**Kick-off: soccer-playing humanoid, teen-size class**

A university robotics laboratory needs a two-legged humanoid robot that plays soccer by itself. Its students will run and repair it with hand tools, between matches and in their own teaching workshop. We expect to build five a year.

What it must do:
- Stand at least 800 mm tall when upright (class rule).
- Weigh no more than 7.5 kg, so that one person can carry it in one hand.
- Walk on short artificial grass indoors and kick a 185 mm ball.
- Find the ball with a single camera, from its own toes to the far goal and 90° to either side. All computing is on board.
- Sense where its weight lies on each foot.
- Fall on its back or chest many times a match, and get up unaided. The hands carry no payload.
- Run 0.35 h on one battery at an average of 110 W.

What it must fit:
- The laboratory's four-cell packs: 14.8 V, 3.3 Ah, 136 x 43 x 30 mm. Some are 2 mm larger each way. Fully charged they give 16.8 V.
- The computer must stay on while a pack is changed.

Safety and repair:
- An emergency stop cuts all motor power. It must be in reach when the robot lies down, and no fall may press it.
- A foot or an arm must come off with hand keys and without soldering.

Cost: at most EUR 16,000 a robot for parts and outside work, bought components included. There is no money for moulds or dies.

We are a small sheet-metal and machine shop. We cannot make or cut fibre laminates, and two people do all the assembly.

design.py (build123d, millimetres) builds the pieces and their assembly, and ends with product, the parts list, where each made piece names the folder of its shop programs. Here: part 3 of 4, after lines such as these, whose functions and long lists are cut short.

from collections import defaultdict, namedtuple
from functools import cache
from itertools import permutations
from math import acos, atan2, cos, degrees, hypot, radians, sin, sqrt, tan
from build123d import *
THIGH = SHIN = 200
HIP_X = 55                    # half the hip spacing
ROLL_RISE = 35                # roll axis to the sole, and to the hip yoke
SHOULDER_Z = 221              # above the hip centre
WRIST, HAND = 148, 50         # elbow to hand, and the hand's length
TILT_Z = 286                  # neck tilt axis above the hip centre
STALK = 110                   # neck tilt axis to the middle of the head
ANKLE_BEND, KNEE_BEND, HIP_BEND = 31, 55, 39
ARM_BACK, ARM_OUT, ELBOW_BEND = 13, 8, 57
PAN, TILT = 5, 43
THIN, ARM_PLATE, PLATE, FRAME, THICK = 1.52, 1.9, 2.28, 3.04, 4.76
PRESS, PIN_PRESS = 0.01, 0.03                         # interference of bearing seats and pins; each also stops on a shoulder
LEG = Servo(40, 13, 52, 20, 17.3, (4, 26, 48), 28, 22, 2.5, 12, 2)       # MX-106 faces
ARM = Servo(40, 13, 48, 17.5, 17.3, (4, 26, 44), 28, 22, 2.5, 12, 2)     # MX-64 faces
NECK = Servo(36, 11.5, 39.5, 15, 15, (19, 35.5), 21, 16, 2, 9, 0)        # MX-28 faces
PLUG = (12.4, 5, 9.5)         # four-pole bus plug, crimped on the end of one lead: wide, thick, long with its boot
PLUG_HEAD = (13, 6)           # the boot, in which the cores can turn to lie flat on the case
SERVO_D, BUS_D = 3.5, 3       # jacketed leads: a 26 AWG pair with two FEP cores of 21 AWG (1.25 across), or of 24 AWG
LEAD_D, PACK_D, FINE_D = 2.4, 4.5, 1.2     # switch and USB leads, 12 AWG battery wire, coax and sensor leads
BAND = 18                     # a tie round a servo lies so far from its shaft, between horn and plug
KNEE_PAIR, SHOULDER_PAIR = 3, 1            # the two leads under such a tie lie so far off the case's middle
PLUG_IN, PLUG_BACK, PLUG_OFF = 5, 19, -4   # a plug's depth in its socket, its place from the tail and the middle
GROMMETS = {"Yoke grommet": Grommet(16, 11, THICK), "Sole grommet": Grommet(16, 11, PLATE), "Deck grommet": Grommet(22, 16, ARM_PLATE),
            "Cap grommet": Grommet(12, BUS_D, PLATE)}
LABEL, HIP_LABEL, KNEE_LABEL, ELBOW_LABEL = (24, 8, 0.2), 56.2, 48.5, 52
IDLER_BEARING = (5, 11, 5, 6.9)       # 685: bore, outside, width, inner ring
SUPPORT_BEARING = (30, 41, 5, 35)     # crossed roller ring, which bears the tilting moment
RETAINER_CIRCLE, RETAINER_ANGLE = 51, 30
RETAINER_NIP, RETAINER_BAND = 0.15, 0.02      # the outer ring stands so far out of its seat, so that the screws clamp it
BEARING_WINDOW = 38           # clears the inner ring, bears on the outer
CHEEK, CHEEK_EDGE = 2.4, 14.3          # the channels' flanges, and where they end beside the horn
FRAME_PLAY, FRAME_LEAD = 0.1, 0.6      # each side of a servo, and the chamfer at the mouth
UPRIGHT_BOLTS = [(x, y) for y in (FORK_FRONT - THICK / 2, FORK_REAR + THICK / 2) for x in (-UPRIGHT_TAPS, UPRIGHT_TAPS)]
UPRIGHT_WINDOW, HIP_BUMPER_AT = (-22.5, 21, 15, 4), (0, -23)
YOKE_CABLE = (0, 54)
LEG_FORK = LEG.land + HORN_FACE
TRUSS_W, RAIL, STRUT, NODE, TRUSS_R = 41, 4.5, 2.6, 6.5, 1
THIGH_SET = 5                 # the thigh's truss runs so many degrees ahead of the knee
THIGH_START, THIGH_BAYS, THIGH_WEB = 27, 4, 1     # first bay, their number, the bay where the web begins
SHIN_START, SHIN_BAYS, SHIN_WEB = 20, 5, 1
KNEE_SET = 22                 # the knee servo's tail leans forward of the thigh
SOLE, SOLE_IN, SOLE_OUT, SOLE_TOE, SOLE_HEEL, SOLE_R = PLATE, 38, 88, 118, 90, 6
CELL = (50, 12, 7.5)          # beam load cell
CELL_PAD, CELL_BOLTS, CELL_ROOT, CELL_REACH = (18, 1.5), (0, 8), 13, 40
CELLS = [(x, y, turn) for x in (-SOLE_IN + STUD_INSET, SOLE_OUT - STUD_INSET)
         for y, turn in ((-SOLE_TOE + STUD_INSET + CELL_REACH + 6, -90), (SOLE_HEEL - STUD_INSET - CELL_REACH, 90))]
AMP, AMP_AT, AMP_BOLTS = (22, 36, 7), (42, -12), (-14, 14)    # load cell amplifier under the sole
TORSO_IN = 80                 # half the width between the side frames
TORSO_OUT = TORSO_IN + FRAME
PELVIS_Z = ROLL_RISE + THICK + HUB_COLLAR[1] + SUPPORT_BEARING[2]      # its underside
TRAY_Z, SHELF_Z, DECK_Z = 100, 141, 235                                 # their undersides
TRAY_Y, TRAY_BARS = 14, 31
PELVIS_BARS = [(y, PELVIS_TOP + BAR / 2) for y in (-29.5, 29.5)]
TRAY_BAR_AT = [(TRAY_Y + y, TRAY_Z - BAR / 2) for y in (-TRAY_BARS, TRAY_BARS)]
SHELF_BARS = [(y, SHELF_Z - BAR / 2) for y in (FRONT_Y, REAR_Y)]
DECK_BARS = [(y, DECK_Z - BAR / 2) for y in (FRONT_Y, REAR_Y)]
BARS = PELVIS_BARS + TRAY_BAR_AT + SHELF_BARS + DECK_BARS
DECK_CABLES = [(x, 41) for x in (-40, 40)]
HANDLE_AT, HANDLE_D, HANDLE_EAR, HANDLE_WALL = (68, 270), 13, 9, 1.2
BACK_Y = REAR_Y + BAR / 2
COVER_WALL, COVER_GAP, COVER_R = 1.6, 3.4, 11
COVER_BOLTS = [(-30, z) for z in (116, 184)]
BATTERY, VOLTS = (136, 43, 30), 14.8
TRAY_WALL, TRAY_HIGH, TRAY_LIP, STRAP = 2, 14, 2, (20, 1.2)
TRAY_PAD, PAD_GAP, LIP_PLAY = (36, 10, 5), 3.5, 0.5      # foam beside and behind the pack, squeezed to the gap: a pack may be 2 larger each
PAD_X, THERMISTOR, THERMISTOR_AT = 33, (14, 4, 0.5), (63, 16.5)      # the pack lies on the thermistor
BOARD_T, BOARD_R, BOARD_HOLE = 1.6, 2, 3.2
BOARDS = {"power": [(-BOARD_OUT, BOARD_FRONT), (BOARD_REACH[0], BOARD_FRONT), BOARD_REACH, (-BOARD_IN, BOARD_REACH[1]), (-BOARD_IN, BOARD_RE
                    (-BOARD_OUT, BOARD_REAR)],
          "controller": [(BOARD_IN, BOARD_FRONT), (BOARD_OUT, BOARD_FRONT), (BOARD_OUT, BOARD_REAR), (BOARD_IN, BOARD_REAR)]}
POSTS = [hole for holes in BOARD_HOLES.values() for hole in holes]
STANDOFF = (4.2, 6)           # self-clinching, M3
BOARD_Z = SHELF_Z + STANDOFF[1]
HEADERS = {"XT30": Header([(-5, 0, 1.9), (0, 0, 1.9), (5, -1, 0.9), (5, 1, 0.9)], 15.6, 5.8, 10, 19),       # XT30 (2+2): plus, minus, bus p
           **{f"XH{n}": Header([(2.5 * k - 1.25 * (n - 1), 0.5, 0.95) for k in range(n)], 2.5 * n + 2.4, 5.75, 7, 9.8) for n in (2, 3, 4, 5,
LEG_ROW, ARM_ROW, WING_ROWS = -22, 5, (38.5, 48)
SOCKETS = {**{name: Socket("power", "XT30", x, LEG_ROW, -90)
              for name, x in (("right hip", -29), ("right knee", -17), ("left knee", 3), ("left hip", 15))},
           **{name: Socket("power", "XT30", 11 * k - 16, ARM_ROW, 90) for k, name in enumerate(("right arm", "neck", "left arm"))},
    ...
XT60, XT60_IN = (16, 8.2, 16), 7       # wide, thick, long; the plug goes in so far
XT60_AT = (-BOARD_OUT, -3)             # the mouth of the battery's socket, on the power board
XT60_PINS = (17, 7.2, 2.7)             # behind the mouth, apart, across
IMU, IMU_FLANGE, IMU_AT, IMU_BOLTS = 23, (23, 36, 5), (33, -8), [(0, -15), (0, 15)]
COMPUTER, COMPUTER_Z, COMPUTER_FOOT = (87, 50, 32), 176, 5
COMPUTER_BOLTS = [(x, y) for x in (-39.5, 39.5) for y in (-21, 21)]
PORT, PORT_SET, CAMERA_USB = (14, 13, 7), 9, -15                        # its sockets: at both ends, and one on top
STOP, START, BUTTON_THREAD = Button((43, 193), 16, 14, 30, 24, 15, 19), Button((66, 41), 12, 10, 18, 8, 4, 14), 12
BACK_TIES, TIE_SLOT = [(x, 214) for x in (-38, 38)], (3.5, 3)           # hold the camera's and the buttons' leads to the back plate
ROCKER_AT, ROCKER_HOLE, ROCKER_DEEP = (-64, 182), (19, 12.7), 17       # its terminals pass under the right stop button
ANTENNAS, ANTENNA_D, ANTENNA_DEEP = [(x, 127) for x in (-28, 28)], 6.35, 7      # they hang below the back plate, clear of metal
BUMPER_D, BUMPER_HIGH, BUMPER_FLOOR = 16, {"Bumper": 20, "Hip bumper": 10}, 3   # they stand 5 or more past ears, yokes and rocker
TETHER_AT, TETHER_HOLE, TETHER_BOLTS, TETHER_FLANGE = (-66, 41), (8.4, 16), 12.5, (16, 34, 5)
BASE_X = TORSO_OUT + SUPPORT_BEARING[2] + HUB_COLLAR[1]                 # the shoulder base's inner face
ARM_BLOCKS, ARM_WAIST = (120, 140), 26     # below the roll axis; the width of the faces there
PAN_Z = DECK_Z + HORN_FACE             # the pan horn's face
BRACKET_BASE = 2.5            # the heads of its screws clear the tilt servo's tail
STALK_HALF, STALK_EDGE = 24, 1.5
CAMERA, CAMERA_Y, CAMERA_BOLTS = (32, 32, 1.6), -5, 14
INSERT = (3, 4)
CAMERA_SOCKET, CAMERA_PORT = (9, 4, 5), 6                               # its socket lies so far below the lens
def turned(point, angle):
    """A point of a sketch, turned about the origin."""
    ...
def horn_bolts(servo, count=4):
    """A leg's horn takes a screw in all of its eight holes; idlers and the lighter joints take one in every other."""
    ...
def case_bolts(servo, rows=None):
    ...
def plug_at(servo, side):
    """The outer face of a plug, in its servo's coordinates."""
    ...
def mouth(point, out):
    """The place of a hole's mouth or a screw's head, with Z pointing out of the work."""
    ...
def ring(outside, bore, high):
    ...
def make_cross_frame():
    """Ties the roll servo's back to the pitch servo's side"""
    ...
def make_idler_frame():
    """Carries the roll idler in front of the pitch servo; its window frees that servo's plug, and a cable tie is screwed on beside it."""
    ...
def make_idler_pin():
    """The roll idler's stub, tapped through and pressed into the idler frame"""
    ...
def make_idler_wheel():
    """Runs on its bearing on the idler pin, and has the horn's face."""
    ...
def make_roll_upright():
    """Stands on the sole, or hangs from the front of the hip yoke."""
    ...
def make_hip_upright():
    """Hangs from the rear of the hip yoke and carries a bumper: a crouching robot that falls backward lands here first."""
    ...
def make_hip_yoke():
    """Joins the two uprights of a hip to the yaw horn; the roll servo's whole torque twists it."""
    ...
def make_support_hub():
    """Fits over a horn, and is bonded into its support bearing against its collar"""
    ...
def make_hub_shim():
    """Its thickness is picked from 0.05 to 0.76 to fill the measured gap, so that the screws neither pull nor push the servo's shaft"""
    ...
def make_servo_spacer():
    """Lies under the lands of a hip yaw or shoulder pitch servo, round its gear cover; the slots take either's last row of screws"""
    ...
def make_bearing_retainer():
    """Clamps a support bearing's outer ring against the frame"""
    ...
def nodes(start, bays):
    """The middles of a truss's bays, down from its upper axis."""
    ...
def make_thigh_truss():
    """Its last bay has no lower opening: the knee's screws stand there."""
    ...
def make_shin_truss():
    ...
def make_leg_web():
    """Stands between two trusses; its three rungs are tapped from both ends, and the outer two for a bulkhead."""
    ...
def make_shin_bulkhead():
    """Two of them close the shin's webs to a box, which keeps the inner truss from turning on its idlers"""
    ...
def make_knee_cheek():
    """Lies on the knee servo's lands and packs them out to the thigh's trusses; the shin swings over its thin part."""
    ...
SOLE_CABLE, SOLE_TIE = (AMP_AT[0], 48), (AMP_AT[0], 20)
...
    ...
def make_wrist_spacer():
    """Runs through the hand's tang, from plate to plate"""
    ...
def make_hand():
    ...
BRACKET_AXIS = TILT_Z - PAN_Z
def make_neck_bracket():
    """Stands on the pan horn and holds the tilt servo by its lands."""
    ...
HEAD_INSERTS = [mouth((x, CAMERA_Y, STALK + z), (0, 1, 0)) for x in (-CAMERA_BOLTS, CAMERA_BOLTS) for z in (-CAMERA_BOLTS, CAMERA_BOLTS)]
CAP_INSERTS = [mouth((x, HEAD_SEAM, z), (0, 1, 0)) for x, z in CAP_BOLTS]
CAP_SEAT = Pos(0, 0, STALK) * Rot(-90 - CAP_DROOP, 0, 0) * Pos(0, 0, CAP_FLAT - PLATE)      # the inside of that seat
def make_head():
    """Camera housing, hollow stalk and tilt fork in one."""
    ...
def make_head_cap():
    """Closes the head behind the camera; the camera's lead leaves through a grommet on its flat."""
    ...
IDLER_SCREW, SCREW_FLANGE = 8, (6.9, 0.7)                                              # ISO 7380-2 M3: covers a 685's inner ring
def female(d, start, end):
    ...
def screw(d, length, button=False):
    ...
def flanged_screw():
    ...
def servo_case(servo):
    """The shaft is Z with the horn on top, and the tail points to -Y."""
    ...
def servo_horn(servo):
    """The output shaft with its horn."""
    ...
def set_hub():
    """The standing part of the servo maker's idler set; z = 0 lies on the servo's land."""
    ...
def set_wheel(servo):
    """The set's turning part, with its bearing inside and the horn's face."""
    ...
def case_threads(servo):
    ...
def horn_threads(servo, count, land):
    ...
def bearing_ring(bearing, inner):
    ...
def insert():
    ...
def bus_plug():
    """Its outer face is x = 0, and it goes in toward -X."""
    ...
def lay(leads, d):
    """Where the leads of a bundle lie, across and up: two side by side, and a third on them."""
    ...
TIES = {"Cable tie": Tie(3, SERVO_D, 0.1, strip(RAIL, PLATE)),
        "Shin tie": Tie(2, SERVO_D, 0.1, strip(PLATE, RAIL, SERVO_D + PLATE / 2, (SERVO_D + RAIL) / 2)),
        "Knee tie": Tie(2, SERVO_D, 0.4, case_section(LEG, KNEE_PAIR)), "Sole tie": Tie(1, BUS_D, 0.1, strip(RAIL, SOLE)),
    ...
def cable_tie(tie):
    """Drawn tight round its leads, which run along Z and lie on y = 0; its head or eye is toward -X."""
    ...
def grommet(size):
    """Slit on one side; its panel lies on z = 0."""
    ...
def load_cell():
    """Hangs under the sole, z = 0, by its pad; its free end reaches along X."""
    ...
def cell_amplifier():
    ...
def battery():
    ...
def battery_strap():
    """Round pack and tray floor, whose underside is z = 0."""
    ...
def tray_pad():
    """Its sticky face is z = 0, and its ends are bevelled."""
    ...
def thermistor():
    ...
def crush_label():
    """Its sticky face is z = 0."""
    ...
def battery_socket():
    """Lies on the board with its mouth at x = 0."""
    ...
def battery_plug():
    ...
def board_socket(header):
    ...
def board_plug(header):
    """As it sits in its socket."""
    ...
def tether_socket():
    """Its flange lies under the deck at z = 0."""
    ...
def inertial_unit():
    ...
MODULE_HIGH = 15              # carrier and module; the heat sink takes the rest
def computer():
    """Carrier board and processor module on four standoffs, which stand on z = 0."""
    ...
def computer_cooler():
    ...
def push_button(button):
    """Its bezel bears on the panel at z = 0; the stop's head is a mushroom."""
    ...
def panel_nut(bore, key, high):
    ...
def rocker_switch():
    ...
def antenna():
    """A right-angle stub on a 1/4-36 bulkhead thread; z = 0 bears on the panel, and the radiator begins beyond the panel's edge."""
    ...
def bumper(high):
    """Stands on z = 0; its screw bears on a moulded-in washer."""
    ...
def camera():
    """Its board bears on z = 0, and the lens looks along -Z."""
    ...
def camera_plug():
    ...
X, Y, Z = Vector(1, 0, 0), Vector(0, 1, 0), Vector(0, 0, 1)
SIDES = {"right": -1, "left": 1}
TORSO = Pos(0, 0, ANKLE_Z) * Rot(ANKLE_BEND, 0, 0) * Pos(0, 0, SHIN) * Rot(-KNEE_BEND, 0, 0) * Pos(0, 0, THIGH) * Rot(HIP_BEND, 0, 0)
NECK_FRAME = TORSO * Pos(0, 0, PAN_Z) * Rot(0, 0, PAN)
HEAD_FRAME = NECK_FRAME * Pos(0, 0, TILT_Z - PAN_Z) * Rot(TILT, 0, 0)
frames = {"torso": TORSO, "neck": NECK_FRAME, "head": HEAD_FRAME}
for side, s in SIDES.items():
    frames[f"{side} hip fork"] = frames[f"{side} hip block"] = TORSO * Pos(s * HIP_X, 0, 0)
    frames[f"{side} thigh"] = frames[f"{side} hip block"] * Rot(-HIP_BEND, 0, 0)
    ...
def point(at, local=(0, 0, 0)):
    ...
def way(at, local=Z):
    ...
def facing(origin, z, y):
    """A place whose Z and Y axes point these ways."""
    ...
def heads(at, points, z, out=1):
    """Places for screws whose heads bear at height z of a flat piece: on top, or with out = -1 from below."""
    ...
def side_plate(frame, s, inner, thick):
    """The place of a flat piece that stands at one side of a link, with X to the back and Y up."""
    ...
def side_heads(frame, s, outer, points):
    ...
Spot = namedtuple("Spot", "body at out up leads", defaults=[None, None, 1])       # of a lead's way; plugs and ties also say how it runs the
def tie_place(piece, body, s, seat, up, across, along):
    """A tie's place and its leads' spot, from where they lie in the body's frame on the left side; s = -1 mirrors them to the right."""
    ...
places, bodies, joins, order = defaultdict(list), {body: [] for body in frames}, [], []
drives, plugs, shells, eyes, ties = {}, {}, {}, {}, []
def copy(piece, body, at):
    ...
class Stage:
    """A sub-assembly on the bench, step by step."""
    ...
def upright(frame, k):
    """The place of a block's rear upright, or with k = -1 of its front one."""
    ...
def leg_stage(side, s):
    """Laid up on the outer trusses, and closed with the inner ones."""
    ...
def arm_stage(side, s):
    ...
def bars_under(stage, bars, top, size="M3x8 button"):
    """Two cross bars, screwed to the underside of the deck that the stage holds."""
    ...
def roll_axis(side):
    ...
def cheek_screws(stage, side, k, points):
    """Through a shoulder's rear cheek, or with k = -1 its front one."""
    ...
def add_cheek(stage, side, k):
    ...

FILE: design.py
def side_stage(side, s):
    stage = Stage(f"{side} side")
    frame = stage.add("Side frame", "torso", side_plate(TORSO, s, TORSO_IN, FRAME))
    stage.label("torso", TORSO * facing((s * TORSO_OUT, 0, HIP_LABEL), s * X, Z), frame)
    stage.supported_servo(f"{side} shoulder pitch", ARM, TORSO * facing((s * TORSO_OUT, 0, SHOULDER_Z), s * X, Z), f"{side} shoulder")
    base = frames[f"{side} shoulder"] * facing((s * BASE_X, 0, 0), s * X, Z)
    stage.add("Shoulder base", f"{side} shoulder", base, s * X, 15)
    stage.screws("M2.5x16", f"{side} shoulder", heads(base, horn_bolts(ARM), THICK))
    add_cheek(stage, side, 1)
    stage.eye_tie("shoulder", side)
    stage.button("Stop button", TORSO * facing((s * TORSO_OUT, *STOP.at), s * X, Y), FRAME)
    return stage


def socket_at(use):
    """The foot of a board's socket, in the torso."""
    socket = SOCKETS[use]
    return Pos(socket.x, socket.y, BOARD_Z + BOARD_T) * Rot(0, 0, socket.turn)


def shelf_stage():
    stage = Stage("shelf")
    shelf = stage.add("Board shelf", "torso", TORSO * Pos(0, 0, SHELF_Z))
    posts = [TORSO * Pos(x, y, SHELF_Z) for x, y in POSTS]
    joins.extend([post, shelf, "press"] for post in stage.several("Standoff", "torso", posts, 12, -Z))
    bars_under(stage, SHELF_BARS, SHELF_Z + THIN, "M3x6 button")
    stage.eye_tie("shelf", *SIDES)
    stage.add("Inertial unit", "torso", TORSO * Pos(*IMU_AT, SHELF_Z + THIN), way(TORSO))
    stage.screws("M2.5x6", "torso", heads(TORSO * Pos(IMU_AT), IMU_BOLTS, SHELF_Z, -1))
    for name in BOARDS:
        unit, at = Stage(f"{name} board"), TORSO * Pos(0, 0, BOARD_Z)
        board = unit.add(f"{name.title()} board", "torso", at)
        if name == "power":
            joins.append([unit.add("Battery socket", "torso", at * Pos(*XT60_AT, BOARD_T), way(TORSO)), board, "solder"])
        for use, socket in SOCKETS.items():
            if socket.board == name:
                shells[use] = unit.add(f"Socket {socket.kind}", "torso", TORSO * socket_at(use), way(TORSO), 10)
                joins.append([shells[use], board, "solder"])
        stage.take(unit, way(TORSO))
    stage.screws("M3x6 button", "torso", [at * Pos(0, 0, STANDOFF[1] + BOARD_T) for at in posts])
    return stage


def deck_stage():
    stage, top = Stage("deck"), DECK_Z + ARM_PLATE
    stage.add("Top deck", "torso", TORSO * Pos(0, 0, DECK_Z))
    bars_under(stage, DECK_BARS, top)
    stage.servo("neck pan", NECK, at := TORSO * Pos(0, 0, DECK_Z - NECK.land) * Rot(0, 0, 180), "torso", "neck", way(TORSO, -Z), 30)
    stage.screws("M2.5x8", "torso", heads(at, case_bolts(NECK), NECK.land + ARM_PLATE))
    stage.eye_tie("neck", "right")
    stage.add("Tether socket", "torso", at := TORSO * Pos(*TETHER_AT, DECK_Z), way(TORSO, -Z), 25)
    stage.screws("M2.5x6", "torso", heads(at, [(0, -TETHER_BOLTS), (0, TETHER_BOLTS)], ARM_PLATE))
    stage.button("Start button", TORSO * Pos(*START.at, top), ARM_PLATE)
    return stage


BACK = TORSO * facing((0, BACK_Y + THIN, 0), -Y, Z)       # the back plate: z = 0 is its outside


def back_stage():
    stage, inward = Stage("back"), way(BACK)
    plate = stage.add("Back plate", "torso", BACK)
    outside = lambda x, z: BACK * Pos(x, z) * Rot(0, 180, 0)
    joins.append([stage.add("Rocker switch", "torso", outside(*ROCKER_AT), -inward, 25), plate, "snap"])
    stage.several("Antenna", "torso", [outside(*p) for p in ANTENNAS])
    stage.several("Antenna nut", "torso", [BACK * Pos(*p, THIN) for p in ANTENNAS])
    at = BACK * Pos(0, COMPUTER_Z, THIN)
    stage.put([copy("Computer", "torso", at), copy("Computer cooler", "torso", at * Pos(0, 0, COMPUTER_FOOT + MODULE_HIGH))], inward, 40)
    stage.screws("M3x6 button", "torso", heads(at, COMPUTER_BOLTS, -THIN, -1))
    return stage


def tray_stage():
    stage, seat = Stage("tray"), TORSO * Pos(0, TRAY_Y, TRAY_Z)
    tray = stage.add("Battery tray", "torso", seat)
    bars_under(stage, TRAY_BAR_AT, TRAY_Z + TRAY_WALL)
    stage.eye_tie("tray", *SIDES)
    high = (TRAY_WALL + TRAY_HIGH) / 2
    walls = [((x, k * (BATTERY[1] / 2 + PAD_GAP), high), -k * Y) for k in (-1, 1) for x in (-PAD_X, PAD_X)]
    for middle, inward in walls + [((BATTERY[0] / 2 + PAD_GAP, 0, high), -X)]:
        joins.append([stage.add("Tray pad", "torso", at := seat * facing(middle, inward, Z), way(at), 10), tray, "glue"])
    joins.append([stage.add("Thermistor", "torso", seat * Pos(*THERMISTOR_AT, TRAY_WALL), way(TORSO), 20), tray, "glue"])
    return stage


def handle_stage():
    stage, at = Stage("handle"), TORSO * Pos(0, *HANDLE_AT)
    tube = stage.add("Handle", "torso", at * mouth((0, 0, 0), X))
    for s in SIDES.values():
        joins.append([stage.add("Handle end", "torso", at * mouth((s * TORSO_IN, 0, 0), -s * X), s * X, 15), tube, "glue"])
    return stage


CAMERA_MOUTH = HEAD_FRAME * facing((0, CAMERA_Y + CAMERA[2] + CAMERA_SOCKET[2], STALK - CAMERA_PORT), Y, -Z)


def head_stage():
    stage, back = Stage("head"), way(HEAD_FRAME, Y)
    shell = stage.add("Head", "head", HEAD_FRAME)
    joins.extend([name, shell, "press"] for name in stage.several("Insert", "head", [HEAD_FRAME * at for at in HEAD_INSERTS + CAP_INSERTS], 40))
    board = stage.add("Camera", "head", HEAD_FRAME * facing((0, CAMERA_Y, STALK), Y, -Z), back, 70)
    stage.screws("M2x6", "head", [HEAD_FRAME * at * Pos(0, 0, CAMERA[2]) for at in HEAD_INSERTS])
    # The lead's small plug is passed through the cap's bare hole and plugged in before the cap goes on
    joins.append([stage.add("Camera plug", "head", CAMERA_MOUTH, back, 10), board, "press"])
    cap = stage.add("Head cap", "head", HEAD_FRAME, back, 25)
    stage.screws("M2x6", "head", [HEAD_FRAME * at * Pos(0, 0, 2) for at in CAP_INSERTS])
    stage.grommet("Cap grommet", "head", HEAD_FRAME * CAP_SEAT, cap)
    return stage

def assemble():
    robot, up, back = Stage("robot"), way(TORSO), way(TORSO, Y)
    robot.add("Pelvis plate", "torso", TORSO * Pos(0, 0, PELVIS_Z))
    robot.several("Cross bar", "torso", [TORSO * Pos(0, y, z) for y, z in PELVIS_BARS])
    robot.screws("M3x8 button", "torso", heads(TORSO, PELVIS_BOLTS, PELVIS_Z, -1))
    robot.eye_tie("pelvis", *SIDES)
    for side, s in SIDES.items():
        robot.supported_servo(f"{side} hip yaw", LEG, TORSO * facing((s * HIP_X, 0, PELVIS_Z), -Z, s * X), f"{side} hip fork")
    for side, s in SIDES.items():                         # the legs slide onto their forks from behind
        fork, yoke = f"{side} hip fork", Stage(f"{side} yoke")
        yoke.add("Hip yoke", fork, at := frames[fork] * Pos(0, 0, ROLL_RISE))
        yoke.add("Roll upright", fork, front := upright(frames[fork], -1), -up)
        yoke.screws("M2.5x10", fork, heads(at, UPRIGHT_BOLTS[:2], THICK))
        robot.take(yoke, -up, 20)
        robot.screws("M2.5x16 button", fork, heads(at, horn_bolts(LEG, 8), 0, -1))       # low heads: the thigh rolls up under them
        robot.take(leg_stage(side, s), None)
        robot.steps[-1]["path"] = [list(back * 4), list(-up * 80)]
        robot.screws("M2.5x10", fork, heads(front, horn_bolts(LEG), THICK))
        robot.screws("M2.5x10", fork, heads(at, UPRIGHT_BOLTS[2:], THICK))
        robot.add("Hip bumper", fork, at := upright(frames[fork], 1) * Pos(*HIP_BUMPER_AT, THICK), back, 15)
        robot.screws("M3x8 button", fork, [at * Pos(0, 0, BUMPER_FLOOR)])
    robot.take(side_stage("right", -1), -X, 60)
    robot.screws("M3x10 button", "torso", side_heads(TORSO, -1, TORSO_OUT, PELVIS_BARS))
    for stage, bars in ((tray_stage(), TRAY_BAR_AT), (shelf_stage(), SHELF_BARS), (deck_stage(), DECK_BARS)):       # each stops on that frame
        robot.take(stage, X, 180)
        robot.screws("M3x10 button", "torso", side_heads(TORSO, -1, TORSO_OUT, bars))
    robot.take(handle_stage(), up)
    robot.screws("M4x12 button", "torso", side_heads(TORSO, -1, TORSO_OUT, [HANDLE_AT]))
    robot.take(side_stage("left", 1), X, 60)
    robot.screws("M3x10 button", "torso", side_heads(TORSO, 1, TORSO_OUT, BARS))
    robot.screws("M4x12 button", "torso", side_heads(TORSO, 1, TORSO_OUT, [HANDLE_AT]))
    robot.take(back_stage(), back, 60)
    robot.screws("M3x8 button", "torso", heads(BACK, BACK_BOLTS, 0, -1))
    robot.several("Bumper", "torso", spots := heads(BACK, BUMPER_BOLTS, 0, -1))
    robot.screws("M3x10 button", "torso", [at * Pos(0, 0, BUMPER_FLOOR) for at in spots])
    for use, socket in SOCKETS.items():                   # plugged in place, from the open front or through the side windows
        joins.append([robot.add(f"Plug {socket.kind}", "torso", TORSO * socket_at(use)), shells[use], "press"])
        outward = -back if socket.y < WING_ROWS[0] else X * socket.x / abs(socket.x)
        robot.steps[-1]["path"] = [list(up * (20 if socket.board == "power" and socket.y < WING_ROWS[0] else 10)), list(outward * 60)]
    seat = places["Battery tray"][0]
    pack = robot.add("Battery", "torso", seat * Pos(0, 0, TRAY_WALL))
    robot.steps[-1]["path"] = [list(up * (TRAY_LIP + 0.3)), list(-X * 170)]
    robot.steps.append({"put": [strap := copy("Battery strap", "torso", seat)], "in_place": "wound"})
    joins.extend([[strap, pack, "tie"], [strap, "Battery tray-1", "tie"]])
    joins.append([robot.add("Battery plug", "torso", places["Battery socket"][0], -X, 12), "Battery socket-1", "press"])
    robot.add("Neck bracket", "neck", NECK_FRAME, up, 20)
    robot.screws("M2x8", "neck", heads(NECK_FRAME, horn_bolts(NECK), BRACKET_BASE))
    tilt = NECK_FRAME * Pos(0, 0, TILT_Z - PAN_Z)
    robot.servo("neck tilt", NECK, tilt * facing((0, 0, 0), -X, Z), "neck", "head", up, 40)
    for k in (-1, 1):
        robot.screws("M2.5x8", "neck", side_heads(tilt, k, NECK.land + FRAME_PLAY + CHEEK, case_bolts(NECK)))
    robot.servo_idler("neck tilt", "head")
    robot.take(head_stage(), way(HEAD_FRAME), 40)
    for k in (-1, 1):
        robot.screws("M2x8", "head", side_heads(HEAD_FRAME, k, STALK_HALF, horn_bolts(NECK)))
    robot.add("Chest cover", "torso", TORSO, -back, 50)
    for side, s in SIDES.items():
        robot.screws("M3x8 button", "torso", side_heads(TORSO, s, TORSO_OUT + COVER_GAP + COVER_WALL, COVER_BOLTS))
        robot.take(arm_stage(side, s), way(roll_axis(side), -Y), 60)       # the arm goes between the rear cheek and the front one
        cheek_screws(robot, side, 1, horn_bolts(ARM))
        add_cheek(robot, side, -1)
        cheek_screws(robot, side, -1, horn_bolts(ARM))
    return robot


# ================================================================ cables
# Every servo has a lead of its own from the power board. A lead is tied on both sides of each joint that it crosses, so that no plug takes
# its pull, and the loop between the two ties is long enough for the joint's whole range.
def terminal(body, at, out=Z):
    """A cable's end, and the way that it leaves there."""
    return Spot(body, at.position, way(at, out))


def on_board(use, shift=0):
    return terminal("torso", TORSO * socket_at(use) * Pos(shift, 0, HEADERS[SOCKETS[use].kind].mated))


def on_servo(joint, toward, lead="face", d=SERVO_D, shift=0):
    """A plug in the socket on that side of the servo's body. Its lead leaves the boot's face, or flat on the case toward nose or tail."""
    drive = drives[joint]
    side = 1 if way(drive.at, X).dot(way(frames[drive.body], toward)) > 0 else -1
    at, flat = drive.at * Pos(plug_at(drive.servo, side)), side * (d / 2 - PLUG[2] + PLUG_IN)
    plugs[joint, side] = at * Rot(0, 0, 90 - 90 * side)
    if lead == "face":
        return terminal(drive.body, at, side * X)
    along = 1 if lead == "nose" else -1
    return terminal(drive.body, at * Pos(flat, along * PLUG_HEAD[0] / 2, shift), along * Y)


def through(body, *points, s=1):
    """Points of a cable's way in that body's frame; s = -1 mirrors them to the right side."""
    return [Spot(body, point(frames[body], (s * x, y, z))) for x, y, z in points]


def tied(piece, body, s, holder, *place):
    at, spot = tie_place(piece, body, s, *place)
    ties.append((piece, body, at, holder))
    return [spot]


def named(body, piece):
    return [name for name in bodies[body] if name.startswith(f"{piece}-")]


def headed(spots):
    """Where nothing holds it, a cable runs along the circle through a point and its neighbours."""
    chords = [b.at - a.at for a, b in zip(spots, spots[1:])]
    return [spots[0], *[spot if spot.out is not None else spot._replace(out=(a / a.length ** 2 + b / b.length ** 2).normalized())
                        for spot, a, b in zip(spots[1:], chords, chords[1:])], spots[-1]]


def bundle(s, spots):
    """Three leads along these spots, from a plug to a tie; the third leaves at the last tie that holds three. From tie to tie they twist evenly."""
    spots, ups, last = headed(spots), [s * X], 0
    for k, (a, b) in enumerate(zip(spots, spots[1:]), 1):
        ups.append(ups[-1] - (a.out + b.out) * ups[-1].dot(b.out) / (1 + a.out.dot(b.out)))
        if b.up is not None:
            twist = degrees(atan2(ups[k].cross(b.up).dot(b.out), ups[k].dot(b.up)))
            twist = twist if b.leads == 3 else (twist + 90) % 180 - 90
            for j in range(last, k + 1):
                ups[j] = ups[j].rotate(Axis((0, 0, 0), spots[j].out), twist * (j - last) / (k - last) if last else twist)
            last = k
    leads = [[spot._replace(at=spot.at + up.cross(spot.out) * s * x + up * y) for spot, up in zip(spots, ups)] for x, y in lay(3, SERVO_D)]
    return *leads[:2], leads[2][:1 + max(k * (spot.leads == 3) for k, spot in enumerate(spots))]


def cable(d, spots, end, finish="black rubber"):
    spots = headed([*spots, end._replace(out=-end.out)])
    return {"d": d, "finish": finish, "through": [[spot.body, list(spot.at), list(spot.out)] for spot in spots]}


# From the leg sockets over the shelf's front edge, and down behind the chest cover
FEEDS = {"right hip": [(-39, -26, 186), (-46, -31, 188), (-58, -37.5, 180.5), (-60.5, -39, 161)],
         "left hip": [(24, -27, 185), (36, -36, 185), (50, -39, 165)],
         "right knee": [(-10, -26, 188), (8, -36, 188), (16, -39, 164), (4, -37, 135), (-4, -30, 100)],
         "left knee": [(6.5, -25, 183), (15, -32, 188.5), (26, -38, 184.5), (35, -38, 165), (27, -37, 135), (14, -31, 100)]}


def leg_cables(side, s):
    """Three leads go to the hip's servos, and three to knee and ankle; the foot's runs on from the ankle roll servo's second socket."""
    thigh, shin, foot = (f"{side} {link}" for link in ("thigh", "shin", "foot"))

    def on(link, *points):
        return through(link if link == "torso" else f"{side} {link}", *points, s=s)

    def servo(joint, *plug):
        return on_servo(f"{side} {joint}", *plug)

    def feed(use):
        return [on_board(f"{side} {use}"), *through("torso", *FEEDS[f"{side} {use}"])]

    def leaning(angle, y, z):
        return Vector(0, *turned((y, z), angle))

    rail, under = (RAIL - TRUSS_W) / 2, -ROLL_RISE - SOLE
    thigh_tie = tied("Cable tie", thigh, s, named(thigh, "Thigh truss")[1],
                     leaning(-THIGH_SET, rail, -nodes(THIGH_START, THIGH_BAYS)[1]) - X * (LEG_FORK + PLATE),
                     -X, leaning(-THIGH_SET, 1, 0), leaning(-THIGH_SET, 0, -1))
    knee_tie = tied("Knee tie", thigh, s, drives[f"{side} knee"].case, leaning(KNEE_SET, -LEG.width / 2, BAND) + Vector(KNEE_PAIR, 0, -THIGH),
                    leaning(KNEE_SET, -1, 0), X, leaning(KNEE_SET, 0, -1))
    shin_ties = [spot for depth in nodes(SHIN_START, SHIN_BAYS)[1:3]
                 for spot in tied("Shin tie", shin, s, named(shin, "Shin truss")[0], (LEG_FORK - SERVO_D, rail + SERVO_D / 2, -depth), -Y, X, -Z)]
    sole_tie = tied("Sole tie", foot, s, named(foot, "Sole")[0], (*SOLE_TIE, under), -Z, X, -Y)
    hip_roll, hip_pitch, hip_yaw = bundle(s, feed("hip") + [eyes[side, "shelf"]] + on("torso", (58, -34, 110), (69, -23, 92), (75, 0, 86))
                                          + [eyes[side, "tray"]] + on("torso", (71, 85, 82), (55, 65, 52))
                                          + on("hip fork", (-1, 54, 39)) + on("hip block", (19, 60, 14), (24, 62, 9))
                                          + [eyes[side, "hip"]])
    ankle_pitch, ankle_roll, knee = bundle(s, feed("knee") + [eyes[side, "pelvis"]]
                                           + on("torso", (6, -34, 39), (4, -28, 23), (4, -13, 9), (4, -1, 1))
                                           + on("thigh", (-47, 27, -13), (-39, 22, -34), (-35, 6, -44)) + thigh_tie
                                           + on("thigh", (-28.5, -35, -104), (-22, -42, -114), (3, -38, -170)) + knee_tie
                                           + on("thigh", (-3, -28, -238)) + on("shin", (1, -52, -11), (21, -21, -53)) + shin_ties
                                           + on("shin", (19, -44, -128)) + on("ankle block", (17, -80, 20), (10, -64, -4), (10, -39, 12))
                                           + [eyes[side, "ankle"]])
    amplifier = frames[foot] * Pos(s * AMP_AT[0], AMP_AT[1], under - AMP[2] / 2)
    cables = [
        cable(SERVO_D, hip_yaw + on("torso", (53, -40, 117), (52, -27, 89)), servo("hip yaw", -Y, "nose")),
        cable(SERVO_D, hip_roll + on("hip block", (22.5, 69.5, -43), (22.5, 65, -50), (22.5, 58, -53.5), (22.5, 50.5, -52.5), (22, 45.5, -48.5)),
              servo("hip roll", s * X, "tail")),
        cable(SERVO_D, hip_pitch + on("hip block", (24, 65, -54), (14, 42, -56), (12, -13, -61), (7, -36, -53), (4, -38.5, -48), (-1, -37, -40)),
              servo("hip pitch", -Y)),
        cable(SERVO_D, knee + on("thigh", (-34, -33, -104), (-12, -45, -145)), servo("knee", -Y, "tail")),
        cable(SERVO_D, ankle_pitch + on("ankle block", (9, -35, 58.5), (5, -49, 59), (-1, -56, 46), (-4, -52.5, 38.5)), servo("ankle pitch", -Y)),
        cable(SERVO_D, ankle_roll + on("ankle block", (12, -26, 53), (-11, 9, 62), (-20, 24, 59)), servo("ankle roll", -s * X, "tail")),
        cable(BUS_D, [servo("ankle roll", s * X, "tail", BUS_D)] + on("ankle block", (22, 49, 51), (22, 57, 52.5), (23, 65, 48.5))
              + [eyes[side, "heel"]] + on("ankle block", (30, 88, -2)) + on("foot", (34, 82, -21), (41, 56.5, -28), (41, 42, -41.5)) + sole_tie,
              terminal(foot, amplifier * Pos(0, AMP[1] / 2), Y))]
    for x, y, turn in CELLS:
        across, along = (1 if s * x > s * AMP_AT[0] else -1), (1 if y > AMP_AT[1] else -1)
        root = frames[foot] * Pos(s * x, y, under) * Rot(0, 0, turn) * Pos(-CELL_ROOT, 0, -CELL_PAD[1] - 2)
        inlet = amplifier * Pos(across * AMP[0] / 2, along * 6)
        cables.append(cable(FINE_D, [terminal(foot, root, -X)], terminal(foot, inlet, across * X)))
    return cables


def arm_cables(side, s):
    """The high arch over the shoulder is the slack for its swing. The elbow's loop opens backward, between the fork's prongs, as the arm folds."""
    upper, fore, flank = f"{side} upper arm", f"{side} forearm", ARM.width / 2

    def on(link, *points):
        return through(link if link == "torso" else f"{side} {link}", *points, s=s)

    shoulder_tie = tied("Shoulder tie", upper, s, drives[f"{side} shoulder roll"].case, (flank, SHOULDER_PAIR, -BAND), X, Y, -Z)
    arm_tie = tied("Arm tie", upper, s, named(upper, "Upper arm plate")[1],
                   (ARM_WAIST / 2, ARM.land + ARM_PLATE / 2, -sum(ARM_BLOCKS) / 2), X, -Y, -Z)
    elbow_tie = tied("Elbow tie", fore, s, drives[f"{side} elbow"].case, (PLUG_OFF, -flank, -BAND), -Y, X, -Z)
    roll, elbow, _ = bundle(s, [on_board(f"{side} arm", 2)] + on("torso", (31, 11, 195)) + [eyes[side, "shoulder"]]
                            + on("torso", (44, 39.5, 237), (57, 41, 266), (127, 23, 290.5)) + on("upper arm", (25, 9, 39)) + shoulder_tie)
    return [
        cable(SERVO_D, [on_board(f"{side} arm", -4)] + on("torso", (18, -6, 201), (39, -21, 219)), on_servo(f"{side} shoulder pitch", -Y, "nose")),
        cable(SERVO_D, roll, on_servo(f"{side} shoulder roll", s * X, "nose", shift=-PLUG_OFF - SHOULDER_PAIR - SERVO_D / 2)),
        cable(SERVO_D, elbow + on("upper arm", (23, -2, -41), (18, 10, -88)) + arm_tie + on("upper arm", (14, 31, -179), (-2, -7, -186))
              + on("forearm", (-3, -21, 13)) + elbow_tie, on_servo(f"{side} elbow", -Y, "nose"))]


def torso_cables():
    """Neck, camera and battery leads hang in the open."""
    def at(x, y, z, out):
        return terminal("torso", TORSO * Pos(x, y, z), out)

    def on(*points):
        return through("torso", *points)

    def back_tie(piece, x, z):
        return tied(piece, "torso", 1, "Back plate-1", (x, BACK_Y, z), -Y, Z, X)

    ports, computer_top = BACK_Y - COMPUTER_FOOT - BOARD_T - PORT[2] / 2, COMPUTER_Z + COMPUTER[1] / 2
    outside, start_foot = BACK_Y + THIN, DECK_Z + ARM_PLATE - START.deep
    plug = Pos(XT60_AT[0] - XT60[2] + 2, XT60_AT[1], BOARD_Z + BOARD_T + XT60[1] / 2)
    neck_tie = tied("Neck tie", "neck", 1, "Neck bracket-1", (-PLUG_OFF, NECK.width / 2, BRACKET_AXIS - NECK.tail + PLUG_BACK / 2), Y, -X, Z)
    return [
        cable(BUS_D, [on_board("neck", -3)] + on((-8, -9, 187), (-11, -12, 193), (-20, -8, 212)), on_servo("neck pan", -X, "nose", BUS_D)),
        cable(BUS_D, [on_board("neck", 3)] + on((-9, 7, 196)) + [eyes["right", "neck"]] + on((-34, 37, 214), (-41, 48, 241), (-35, 54, 277))
              + through("neck", (-9, 60, 34), (8, 48, -3)) + neck_tie, on_servo("neck tilt", Y, "tail", BUS_D)),
        cable(BUS_D, [terminal("head", CAMERA_MOUTH)]
              + through("head", *[point(CAP_SEAT, (0, 0, z)) for z in (-8, -2, 5, 9)], (2, 42, 64), (3, 29, 24))
              + on((-21, 19, 303), (-48, 41, 292), (-48, 47, 283), (-34, 43, 247), (-37, 43, 242), (-52, 53, 221), (-50.5, 57, 218))
              + back_tie("Camera tie", *BACK_TIES[0]) + on((-27, 61.5, 215), (-21, 59, 213)), at(CAMERA_USB, ports, computer_top, Z)),
        cable(LEAD_D, [on_board("rocker")], at(ROCKER_AT[0], outside - ROCKER_DEEP + 3, ROCKER_AT[1] - 2.4, -Z)),
        cable(LEAD_D, [on_board("buttons")], at(-60, STOP.at[0], STOP.at[1] - STOP.body / 2, -Z)),
        cable(LEAD_D, [at(-START.at[0], STOP.at[0], STOP.at[1] + STOP.body / 2, Z)]
              + on((-60, 43.5, 210.5), (-48, 45, 213), (5, 59, 215)) + back_tie("Lead tie", *BACK_TIES[1]),
              at(START.at[0], START.at[1] + START.body / 2, start_foot + 3, Y)),
        cable(LEAD_D, [at(*START.at, start_foot, -Z)], at(START.at[0], STOP.at[0], STOP.at[1] + STOP.body / 2, Z)),
        cable(LEAD_D, [on_board("computer")] + on((-56, 51, 176)), at(-COMPUTER[0] / 2, ports, COMPUTER_Z + PORT_SET, -X)),
        cable(LEAD_D, [on_board("usb")] + on((57, 52, 178)), at(COMPUTER[0] / 2, ports, COMPUTER_Z + PORT_SET, X)),
        cable(BUS_D, [on_board("link out")] + on((23, -7, 180), (47, -24, 182)), on_board("link in")),
        cable(LEAD_D, [on_board("inertial")] + on((50, 30, 170.5), (43, 20, 167)),
              at(IMU_AT[0] + 6, IMU_AT[1] + IMU / 2, SHELF_Z + THIN + IMU - 8, Y)),
        cable(FINE_D, [on_board("thermistor")] + on((73, 46, 166), (71, 55, 158), (63, 55, 142), (67, 45, 130), (69.2, 33.5, 120)),
              at(BATTERY[0] / 2 + 1, TRAY_Y + THERMISTOR_AT[1] + 2, TRAY_Z + TRAY_WALL, Z)),
        cable(LEAD_D, [on_board("tether")] + on((-68, 30, 178), (-67, 28.5, 193), (-66.5, 31, 211)),
              at(*TETHER_AT, DECK_Z - TETHER_FLANGE[2], -Z)),
        *[cable(PACK_D, [at(-BATTERY[0] / 2, TRAY_Y + k * 8, TRAY_Z + TRAY_WALL + BATTERY[2] / 2, -X)] + loop,
                terminal("torso", TORSO * plug * Pos(0, k * XT60_PINS[1] / 2), -X), "#d8d8d0 plastic")
          for k, loop in ((-1, on((-95, 8, 117), (-105, 6, 123), (-110.5, 0, 134), (-108, -4, 145))),
                          (1, on((-96, 21, 118), (-104, 18, 123), (-110.5, 11, 135), (-108, 5, 145.5))))],
        *[cable(FINE_D, [at(x, outside - ANTENNA_DEEP, z, -Y)], at(x, BACK_Y - COMPUTER_FOOT - MODULE_HIGH + 3, computer_top - COMPUTER[1], -Z))
          for x, z in ANTENNAS]]


def wire(robot):
    """Threads, plugs and ties all cables, and closes the grommets round them; the servos inside the torso get their plugs on the bench."""
    cables = torso_cables() + [lead for side, s in SIDES.items() for lead in leg_cables(side, s) + arm_cables(side, s)]
    for (joint, _), at in plugs.items():
        drive = drives[joint]
        stage = drive.stage if drive.body == "torso" else robot
        joins.append([stage.add("Bus plug", drive.body, at, way(at, X), PLUG_IN + 1), drive.case, "press"])
    for (side, s), hole in zip(SIDES.items(), DECK_CABLES):
        fork, foot = f"{side} hip fork", f"{side} foot"
        robot.grommet("Deck grommet", "torso", TORSO * Pos(*hole, DECK_Z), "Top deck-1")
        robot.grommet("Yoke grommet", fork, frames[fork] * Pos(*YOKE_CABLE, ROLL_RISE), *named(fork, "Hip yoke"))
        robot.grommet("Sole grommet", foot, frames[foot] * Pos(s * SOLE_CABLE[0], SOLE_CABLE[1], -ROLL_RISE - SOLE), *named(foot, "Sole"))
    for piece, body, at, holder in ties:
        robot.steps.append({"put": [name := copy(piece, body, at)], "in_place": "tied"})
        joins.append([name, holder, "tie"])
    return cables


if __name__ == "__main__":
    robot = assemble()
    cables = wire(robot)
    order.extend(robot.steps)

    def copies(piece, shape):
        return [at * shape for at in places[piece]]

    assembly = Compound(children=[
        *copies("Pelvis plate", make_pelvis_plate()),  # Pelvis plate
        *copies("Side frame", make_side_frame()),  # Side frame
        *copies("Cross bar", make_cross_bar()),  # Cross bar
        *copies("Board shelf", make_board_shelf()),  # Board shelf
        *copies("Top deck", make_top_deck()),  # Top deck
        *copies("Back plate", make_back_plate()),  # Back plate
        *copies("Handle", make_handle()),  # Handle
        *copies("Handle end", make_handle_end()),  # Handle end
        *copies("Battery tray", make_battery_tray()),  # Battery tray
        *copies("Chest cover", make_chest_cover()),  # Chest cover
        *copies("Power board", make_power_board()),  # Power board
        *copies("Controller board", make_controller_board()),  # Controller board
        *copies("Bearing retainer", make_bearing_retainer()),  # Bearing retainer
        *copies("Support hub", make_support_hub()),  # Support hub
        *copies("Hub shim", make_hub_shim()),  # Hub shim
        *copies("Servo spacer", make_servo_spacer()),  # Servo spacer
        *copies("Hip yoke", make_hip_yoke()),  # Hip yoke
        *copies("Roll upright", make_roll_upright()),  # Roll upright
        *copies("Hip upright", make_hip_upright()),  # Hip upright
        *copies("Cross frame", make_cross_frame()),  # Cross frame
        *copies("Idler frame", make_idler_frame()),  # Idler frame
        *copies("Idler pin", make_idler_pin()),  # Idler pin
        *copies("Idler wheel", make_idler_wheel()),  # Idler wheel
        *copies("Thigh truss", make_thigh_truss()),  # Thigh truss
        *copies("Shin truss", make_shin_truss()),  # Shin truss
        *copies("Leg web", make_leg_web()),  # Leg web
        *copies("Shin bulkhead", make_shin_bulkhead()),  # Shin bulkhead
        *copies("Knee cheek", make_knee_cheek()),  # Knee cheek
        *copies("Sole", make_sole()),  # Sole
        *copies("Toe bar", make_toe_bar()),  # Toe bar
        *copies("Stud", make_stud()),  # Stud
        *copies("Shoulder base", make_shoulder_base()),  # Shoulder base
        *copies("Shoulder cheek", make_shoulder_cheek()),  # Shoulder cheek
        *copies("Upper arm plate", make_upper_arm_plate()),  # Upper arm plate
        *copies("Elbow fork", make_elbow_fork()),  # Elbow fork
        *copies("Arm block", make_arm_block()),  # Arm block
        *copies("Forearm plate", make_forearm_plate()),  # Forearm plate
        *copies("Wrist spacer", make_wrist_spacer()),  # Wrist spacer
        *copies("Hand", make_hand()),  # Hand
        *copies("Neck bracket", make_neck_bracket()),  # Neck bracket
        *copies("Head", make_head()),  # Head
        *copies("Head cap", make_head_cap()),  # Head cap
        *copies("Leg servo", servo_case(LEG)),  # Leg servo
        *copies("Leg servo horn", servo_horn(LEG)),  # Leg servo horn
        *copies("Arm servo", servo_case(ARM)),  # Arm servo
        *copies("Arm servo horn", servo_horn(ARM)),  # Arm servo horn
        *copies("Neck servo", servo_case(NECK)),  # Neck servo
        *copies("Neck servo horn", servo_horn(NECK)),  # Neck servo horn
        *copies("Servo idler hub", set_hub()),  # Servo idler hub
        *copies("Servo idler wheel", set_wheel(LEG)),  # Servo idler wheel
        *copies("Neck idler hub", set_hub()),  # Neck idler hub
        *copies("Neck idler wheel", set_wheel(NECK)),  # Neck idler wheel
        *copies("Idler bearing inner", bearing_ring(IDLER_BEARING, True)),  # Idler bearing inner
        *copies("Idler bearing outer", bearing_ring(IDLER_BEARING, False)),  # Idler bearing outer
        *copies("Support bearing inner", bearing_ring(SUPPORT_BEARING, True)),  # Support bearing inner
        *copies("Support bearing outer", bearing_ring(SUPPORT_BEARING, False)),  # Support bearing outer
        *copies("Bus plug", bus_plug()),  # Bus plug
        *copies("Cable tie", cable_tie(TIES["Cable tie"])),  # Cable tie
        *copies("Shin tie", cable_tie(TIES["Shin tie"])),  # Shin tie
        *copies("Knee tie", cable_tie(TIES["Knee tie"])),  # Knee tie
        *copies("Sole tie", cable_tie(TIES["Sole tie"])),  # Sole tie
        *copies("Shoulder tie", cable_tie(TIES["Shoulder tie"])),  # Shoulder tie
        *copies("Arm tie", cable_tie(TIES["Arm tie"])),  # Arm tie
        *copies("Elbow tie", cable_tie(TIES["Elbow tie"])),  # Elbow tie
        *copies("Neck tie", cable_tie(TIES["Neck tie"])),  # Neck tie
        *copies("Camera tie", cable_tie(TIES["Camera tie"])),  # Camera tie
        *copies("Lead tie", cable_tie(TIES["Lead tie"])),  # Lead tie
        *copies("Single eye tie", cable_tie(TIES["Single eye tie"])),  # Single eye tie
        *copies("Double eye tie", cable_tie(TIES["Double eye tie"])),  # Double eye tie
        *copies("Triple eye tie", cable_tie(TIES["Triple eye tie"])),  # Triple eye tie
        *copies("Yoke grommet", grommet(GROMMETS["Yoke grommet"])),  # Yoke grommet
        *copies("Sole grommet", grommet(GROMMETS["Sole grommet"])),  # Sole grommet
        *copies("Deck grommet", grommet(GROMMETS["Deck grommet"])),  # Deck grommet
        *copies("Cap grommet", grommet(GROMMETS["Cap grommet"])),  # Cap grommet
        *copies("Load cell", load_cell()),  # Load cell
        *copies("Cell amplifier", cell_amplifier()),  # Cell amplifier
        *copies("Battery", battery()),  # Battery
        *copies("Battery strap", battery_strap()),  # Battery strap
        *copies("Tray pad", tray_pad()),  # Tray pad
        *copies("Thermistor", thermistor()),  # Thermistor
        *copies("Crush label", crush_label()),  # Crush label
        *copies("Battery socket", battery_socket()),  # Battery socket
        *copies("Battery plug", battery_plug()),  # Battery plug
        *copies("Socket XT30", board_socket(HEADERS["XT30"])),  # Socket XT30
        *copies("Plug XT30", board_plug(HEADERS["XT30"])),  # Plug XT30
        *copies("Socket XH2", board_socket(HEADERS["XH2"])),  # Socket XH2
        *copies("Plug XH2", board_plug(HEADERS["XH2"])),  # Plug XH2
        *copies("Socket XH3", board_socket(HEADERS["XH3"])),  # Socket XH3
        *copies("Plug XH3", board_plug(HEADERS["XH3"])),  # Plug XH3
        *copies("Socket XH4", board_socket(HEADERS["XH4"])),  # Socket XH4
        *copies("Plug XH4", board_plug(HEADERS["XH4"])),  # Plug XH4
        *copies("Socket XH5", board_socket(HEADERS["XH5"])),  # Socket XH5
        *copies("Plug XH5", board_plug(HEADERS["XH5"])),  # Plug XH5
        *copies("Socket XH6", board_socket(HEADERS["XH6"])),  # Socket XH6
        *copies("Plug XH6", board_plug(HEADERS["XH6"])),  # Plug XH6
        *copies("Socket XH11", board_socket(HEADERS["XH11"])),  # Socket XH11
        *copies("Plug XH11", board_plug(HEADERS["XH11"])),  # Plug XH11
        *copies("Tether socket", tether_socket()),  # Tether socket
        *copies("Inertial unit", inertial_unit()),  # Inertial unit
        *copies("Computer", computer()),  # Computer
        *copies("Computer cooler", computer_cooler()),  # Computer cooler
        *copies("Stop button", push_button(STOP)),  # Stop button
        *copies("Start button", push_button(START)),  # Start button
        *copies("Rocker switch", rocker_switch()),  # Rocker switch
        *copies("Antenna", antenna()),  # Antenna
        *copies("Bumper", bumper(BUMPER_HIGH["Bumper"])),  # Bumper
        *copies("Hip bumper", bumper(BUMPER_HIGH["Hip bumper"])),  # Hip bumper
        *copies("Camera", camera()),  # Camera
        *copies("Camera plug", camera_plug()),  # Camera plug
        *copies("Stop button nut", panel_nut(STOP.d, STOP.key, 3)),  # Stop button nut
        *copies("Start button nut", panel_nut(START.d, START.key, 3)),  # Start button nut
        *copies("Antenna nut", panel_nut(ANTENNA_D, 8, 2)),  # Antenna nut
        *copies("Standoff", ring(STANDOFF[0], 3, STANDOFF[1])),  # Standoff
        *copies("Insert", insert()),  # Insert
        *copies("Idler screw", flanged_screw()),  # Idler screw
        *copies("Screw M2x6", screw(2, 6)),  # Screw M2x6
        *copies("Screw M2x8", screw(2, 8)),  # Screw M2x8
        *copies("Screw M2.5x6", screw(2.5, 6)),  # Screw M2.5x6
        *copies("Screw M2.5x8", screw(2.5, 8)),  # Screw M2.5x8
        *copies("Screw M2.5x10", screw(2.5, 10)),  # Screw M2.5x10
        *copies("Screw M2.5x16", screw(2.5, 16)),  # Screw M2.5x16
        *copies("Screw M2.5x16 button", screw(2.5, 16, True)),  # Screw M2.5x16 button
        *copies("Screw M4x10", screw(4, 10)),  # Screw M4x10
        *copies("Screw M3x6 button", screw(3, 6, True)),  # Screw M3x6 button
        *copies("Screw M3x8 button", screw(3, 8, True)),  # Screw M3x8 button
        *copies("Screw M3x10 button", screw(3, 10, True)),  # Screw M3x10 button
        *copies("Screw M4x12 button", screw(4, 12, True)),  # Screw M4x12 button
    ])

    def made(material, finish, *names):
        return {name: {"folder": name.lower().replace(" ", "_"), "material": material, "finish": finish} for name in names}

    def bought(name, finish, material, grams, **more):
        return {"bought": name, "finish": finish, "material": material, "grams": grams, **more}

    def servo_pieces(kind, servo, name, grams):
        return {f"{kind} servo": bought(name, "#1c1c1e plastic", "PA6-GF30", grams - 8, threads=case_threads(servo)),
                f"{kind} servo horn": bought(name, "aluminium", "aluminium 6061-T6", 8, threads=horn_threads(servo, 8, servo.land))}

    def idler_set(kind, servo, name, grams):
        return {f"{kind} idler hub": bought(name, "aluminium", "aluminium 6061-T6", 1),
                f"{kind} idler wheel": bought(name, "aluminium", "aluminium 6061-T6", grams - 1, threads=horn_threads(servo, 4, 0))}

    def button_pieces(piece, button, name, finish, grams):
        thread = {"d": button.d, "pitch": 1, "from": [0, 0, 0]}
        return {piece: bought(name, finish, "PC", grams, threads=[{"male": True, **thread, "to": [0, 0, -BUTTON_THREAD]}]),
                f"{piece} nut": bought(f"panel nut M{button.d} x 1", "black plastic", "PA6", button.d / 20,
                                       threads=[{"male": False, **thread, "to": [0, 0, 3]}])}

    def hinge(name, on, moves, axis, low, high, pose=0, at=(0, 0, 0), **more):
        """low and high count from the stretched robot, and pose is the angle as drawn. The controller keeps to them, and keeps the limbs apart."""
        return {"name": name, "type": "hinge", "on": on, "moves": moves, "at": list(point(frames[moves], at)), "axis": list(way(frames[moves], axis)),
                "range": [low - pose, high - pose], **more}

    joints = [hinge("neck pan", "torso", "neck", Z, -120, 120, PAN), hinge("neck tilt", "neck", "head", X, -30, 80, TILT)]
    for side, s in SIDES.items():
        fork, hip, thigh, shin, ankle, foot, shoulder, upper, fore = (f"{side} {link}" for link in (
            "hip fork", "hip block", "thigh", "shin", "ankle block", "foot", "shoulder", "upper arm", "forearm"))
        other = next(name for name in SIDES if name != side)
        spread = {f"{other} hip roll": 30, f"{other} shoulder roll": 60, f"{side} shoulder roll": 60}       # out of this leg's way
        squat = {f"{side} hip pitch": 45, f"{side} ankle pitch": 35, f"{side} shoulder roll": 30}           # the knee folds fully only so
        joints += [hinge(f"{side} hip yaw", "torso", fork, s * Z, -45, 45, at=(0, 0, PELVIS_Z), after=spread),
                   hinge(f"{side} hip roll", fork, hip, -s * Y, -15, 45, after=spread),
                   hinge(f"{side} hip pitch", hip, thigh, -X, -30, 110, HIP_BEND),
                   hinge(f"{side} knee", thigh, shin, X, 0, 140, KNEE_BEND, after=squat),
                   hinge(f"{side} ankle pitch", shin, ankle, -X, -70, 70, ANKLE_BEND),
                   hinge(f"{side} ankle roll", ankle, foot, -s * Y, -35, 35),
                   hinge(f"{side} shoulder pitch", "torso", shoulder, X, -170, 170, ARM_BACK, at=(s * TORSO_OUT, 0, 0)),
                   hinge(f"{side} shoulder roll", shoulder, upper, -s * Y, -5, 100, ARM_OUT, after={f"{side} shoulder pitch": -90}),
                   hinge(f"{side} elbow", upper, fore, -X, 0, 150, ELBOW_BEND)]

    def move(seconds, *parts):
        return {"move": {joint: angle for part in parts for joint, angle in part.items()}, "seconds": seconds}

    def look(pan, tilt):
        return {"neck pan": pan, "neck tilt": tilt}

    def leg(side, hip=0, knee=0, toes_up=0, yaw=0):
        return {f"{side} hip yaw": yaw, f"{side} hip pitch": hip, f"{side} knee": knee, f"{side} ankle pitch": knee - hip + toes_up}

    def sway(angle):
        """Brings the weight over the left foot, or with a negative angle over the right one; the soles stay level."""
        return {f"{side} {joint} roll": k * s * angle for side, s in SIDES.items() for joint, k in (("hip", -1), ("ankle", 1))}

    def arms(swing=0, out=0, elbow=0, lift=0):
        return {f"{side} {joint}": angle for side, s in SIDES.items()
                for joint, angle in (("shoulder pitch", -s * swing - lift), ("shoulder roll", out), ("elbow", elbow))}

    show = [move(0.5, look(-65, -35)), move(0.7, look(60, -35)), move(0.45, look(-5, 12), sway(-11), arms(0, 12)),
            move(0.4, leg("left", 20, 30, yaw=14), arms(-20, 14, 10)), move(0.4, leg("left"), arms(0, 12)), move(0.55, sway(11)),
            move(0.35, leg("right", 14, 32)), move(0.4, leg("right", -8, 48, -22, 6), arms(-30, 22, 10)),
            move(0.2, leg("right", 24, 38, -4), arms(0, 22, 20)), move(0.35, leg("right", 40, -22, 22), arms(35, 22, 30), look(-5, -25)),
            move(0.4, leg("right", 18, 30), arms(0, 14, 10)), move(0.3, leg("right")),
            move(0.7, sway(0), arms(0, 30, -20, 145), look(0, -45)), move(0.7, arms(), look(0, 0))]

    # At 14.8 V: stall torque in N m and free speed in degrees a second; a fifth of stall can be held for good
    RATING = {LEG: (10, 330), ARM: (7.3, 468), NECK: (3.1, 402)}
    BLACK, NYLON = "#161618 anodised", "#202022 plastic"
    ANTENNA_THREAD = {"d": ANTENNA_D, "pitch": 0.7}
    COMPUTER_NAME = "GPU computer module with carrier, heat sink and guarded fan, 9 to 19 V 15 W"

    product = {
        "name": "Teen-size soccer humanoid",
        "yearly": 5,
        "pieces": {
            **made("aluminium 7075-T6", BLACK, "Thigh truss", "Shin truss", "Sole", "Hip yoke", "Shoulder cheek", "Upper arm plate", "Elbow fork",
                   "Forearm plate", "Top deck"),
            **made("aluminium 6061-T6", BLACK, "Pelvis plate", "Side frame", "Cross bar", "Board shelf", "Back plate", "Handle",
                   "Bearing retainer", "Support hub", "Roll upright", "Cross frame", "Idler frame", "Leg web", "Knee cheek", "Toe bar",
                   "Shoulder base", "Arm block", "Wrist spacer", "Neck bracket", "Hip upright", "Shin bulkhead", "Handle end"),
            **made("aluminium 6061-T6", "aluminium", "Idler wheel", "Servo spacer"),
            **made("stainless steel 304", "stainless steel", "Hub shim"),
            **made("stainless steel 303", "stainless steel", "Idler pin"),
            **made("acetal (POM)", "black plastic", "Stud"),
            **made("PA12", NYLON, "Chest cover", "Battery tray", "Hand", "Head", "Head cap"),
            **made("FR4", "green", "Power board", "Controller board"),
            **servo_pieces("Leg", LEG, "bus servo MX-106R, 14.8 V, 6.3 A at stall, 225:1, 12-bit encoder", 153),
            **servo_pieces("Arm", ARM, "bus servo MX-64R, 14.8 V, 5.2 A at stall, 200:1, 12-bit encoder", 126),
            **servo_pieces("Neck", NECK, "bus servo MX-28R, 14.8 V, 1.7 A at stall, 193:1, 12-bit encoder", 72),
            **idler_set("Servo", LEG, "idler set HN05-I101 with ball bearing, for MX-64 and MX-106", 10),
            **idler_set("Neck", NECK, "idler set HN07-I101 with ball bearing, for MX-28", 5),
            "Idler bearing inner": {"bought": "BEARING 685"},
            "Idler bearing outer": {"bought": "BEARING 685"},
            "Support bearing inner": bought("crossed roller bearing CRBT305A 30 x 41 x 5", "steel", "bearing steel 100Cr6", 9),
            "Support bearing outer": bought("crossed roller bearing CRBT305A 30 x 41 x 5", "steel", "bearing steel 100Cr6", 12),
            "Bus plug": bought("keyed 4-pole servo bus plug, 2.5 mm pitch, with crimp contacts and boot", "white plastic", "PA6", 0.7),
            **{name: bought("cable tie 2.5 mm" if tie.held else "cable tie 2.5 mm with a screw eye", "black plastic", "PA6", tie.grams)
               for name, tie in TIES.items()},
            **{name: bought(f"split EPDM grommet for a {size.hole} mm hole, {size.bore} mm bore", "black rubber", "EPDM rubber", size.hole / 20)
               for name, size in GROMMETS.items()},
            "Load cell": bought("beam load cell 20 kg, full bridge", "aluminium", "aluminium 6061-T6", 10,
                                threads=[female(4, (CELL_REACH, 0, -CELL_PAD[1] - CELL[2]), (CELL_REACH, 0, -CELL_PAD[1])),
                                         *[female(3, (-x, 0, 0), (-x, 0, -CELL_PAD[1] - CELL[2])) for x in CELL_BOLTS]]),
            "Cell amplifier": bought("four-channel load cell amplifier with RS-485 and brass inserts, 14.8 V 0.5 W", "black plastic", "ABS", 7,
                                     threads=[female(3, (0, y, 0), (0, y, -AMP[2])) for y in AMP_BOLTS]),
            "Battery": bought("lithium polymer pack 4S 14.8 V 3300 mAh 30C, with a balance lead for its charger", "#30343c plastic", "PET", 335),
            "Tray pad": bought("self-adhesive foam pad 36 x 10 x 5", "dark grey foam", "foam", 0.2),
            "Thermistor": bought("film thermistor NTC 10k", "#b07020 plastic", "PET", 0.1),
            "Crush label": bought("self-adhesive crush warning label 24 x 8", "#e0b428 plastic", "PET", 0.1),
            "Battery strap": bought("hook-and-loop strap 20 mm", "black fabric", "fabric", 3),
            "Battery socket": bought("XT60PW board socket 60 A", "#e0b428 plastic", "PA6", 5),
            "Battery plug": bought("XT60 plug 60 A", "#e0b428 plastic", "PA6", 4),
            **{f"{half} XT30": bought(f"XT30 (2+2) {half.lower()}, 15 A, 30 A for a minute", "black plastic", "PA6", 1.8)
               for half in ("Socket", "Plug")},
            **{f"{half} {kind}": bought(f"JST XH {half.lower()}, {len(header.pins)} poles, 3 A", "white plastic", "PA6", round(header.long / 16, 1))
               for kind, header in HEADERS.items() if kind != "XT30" for half in ("Socket", "Plug")},
            "Tether socket": bought("XT60E panel socket 60 A with brass inserts", "#e0b428 plastic", "PA6", 6,
                                    threads=[female(2.5, (0, y, 0), (0, y, -TETHER_FLANGE[2])) for y in (-TETHER_BOLTS, TETHER_BOLTS)]),
            "Inertial unit": bought("six-axis inertial unit with I2C, 3.3 V 0.1 W", "aluminium", "aluminium 6061-T6", 16,
                                    threads=[female(2.5, (x, y, 0), (x, y, IMU_FLANGE[2])) for x, y in IMU_BOLTS]),
            "Computer": bought(COMPUTER_NAME, "#1f4a30 plastic", "FR4", 125,
                               threads=[female(3, (x, y, 0), (x, y, COMPUTER_FOOT + 1)) for x, y in COMPUTER_BOLTS]),
            "Computer cooler": bought(COMPUTER_NAME, BLACK, "aluminium 6063-T6", 60),
            **button_pieces("Stop button", STOP, "latching mushroom stop button 16 mm, normally closed, 24 V 2 A", "red plastic", 20),
            **button_pieces("Start button", START, "push button 12 mm, normally open, 24 V 1 A", "green plastic", 3),
            "Rocker switch": {"bought": "SWITCH rocker"},
            "Antenna": bought("right-angle stub antenna 2.4 and 5 GHz on an SMA bulkhead", "black plastic", "ABS", 5,
                              threads=[{"male": True, **ANTENNA_THREAD, "from": [0, 0, 0], "to": [0, 0, -ANTENNA_DEEP]}]),
            "Antenna nut": bought("SMA panel nut 1/4-36", "brass", "brass C360", 0.4,
                                  threads=[{"male": False, **ANTENNA_THREAD, "from": [0, 0, 0], "to": [0, 0, 2]}]),
            **{name: bought(f"screw-on rubber buffer {BUMPER_D} x {high} with steel washer", "black rubber", "rubber NR", high / 5)
               for name, high in BUMPER_HIGH.items()},
            "Camera": bought("USB camera board with wide-angle M12 lens, 5 V 1 W", "black plastic", "FR4", 14),
            "Camera plug": bought("keyed 4-pole plug, 1.25 mm pitch", "white plastic", "PA6", 0.1),
            "Standoff": {"bought": f"STANDOFF M3x{STANDOFF[1]}"},
            "Insert": {"bought": f"INSERT M2x{INSERT[1]}"},
            "Idler screw": bought(f"flanged button screw ISO 7380-2 M3x{IDLER_SCREW}", "stainless steel", "stainless steel 304", 0.6,
                                  threads=[{**female(3, (0, 0, 0), (0, 0, -IDLER_SCREW)), "male": True}]),
            **{name: {"bought": f"{'ISO7380' if 'button' in name else 'ISO4762'} {name.split()[1]}", "finish": "stainless steel"}
               for name in places if name.startswith("Screw")},
        },
        "bodies": bodies,
        "joins": joins,
        # The depth of the retainer's seat, from its face, sets how hard the ring is clamped
        "tolerances": {"Bearing retainer": {
            "datums": [[RETAINER_CIRCLE / 2, 0, RETAINER_NIP], [(SUPPORT_BEARING[1] - PRESS) / 2, 0, SUPPORT_BEARING[2] / 2]],
            "features": [{"at": [(BEARING_WINDOW + SUPPORT_BEARING[1]) / 4, 0, SUPPORT_BEARING[2]], "place": RETAINER_BAND}]}},
        "joints": joints,
        "drives": [{"joint": joint, "by": [d.case, d.horn], "rated": RATING[d.servo][0] / 5, "peak": RATING[d.servo][0], "speed": RATING[d.servo][1],
                    "brake": False} for joint, d in drives.items()],
        "balances": True,
        "tools": [{"on": hand, "at": list(point(at, (0, 0, -HAND))), "payload_kg": 0} for hand, at in zip(("Hand-1", "Hand-2"), places["Hand"])],
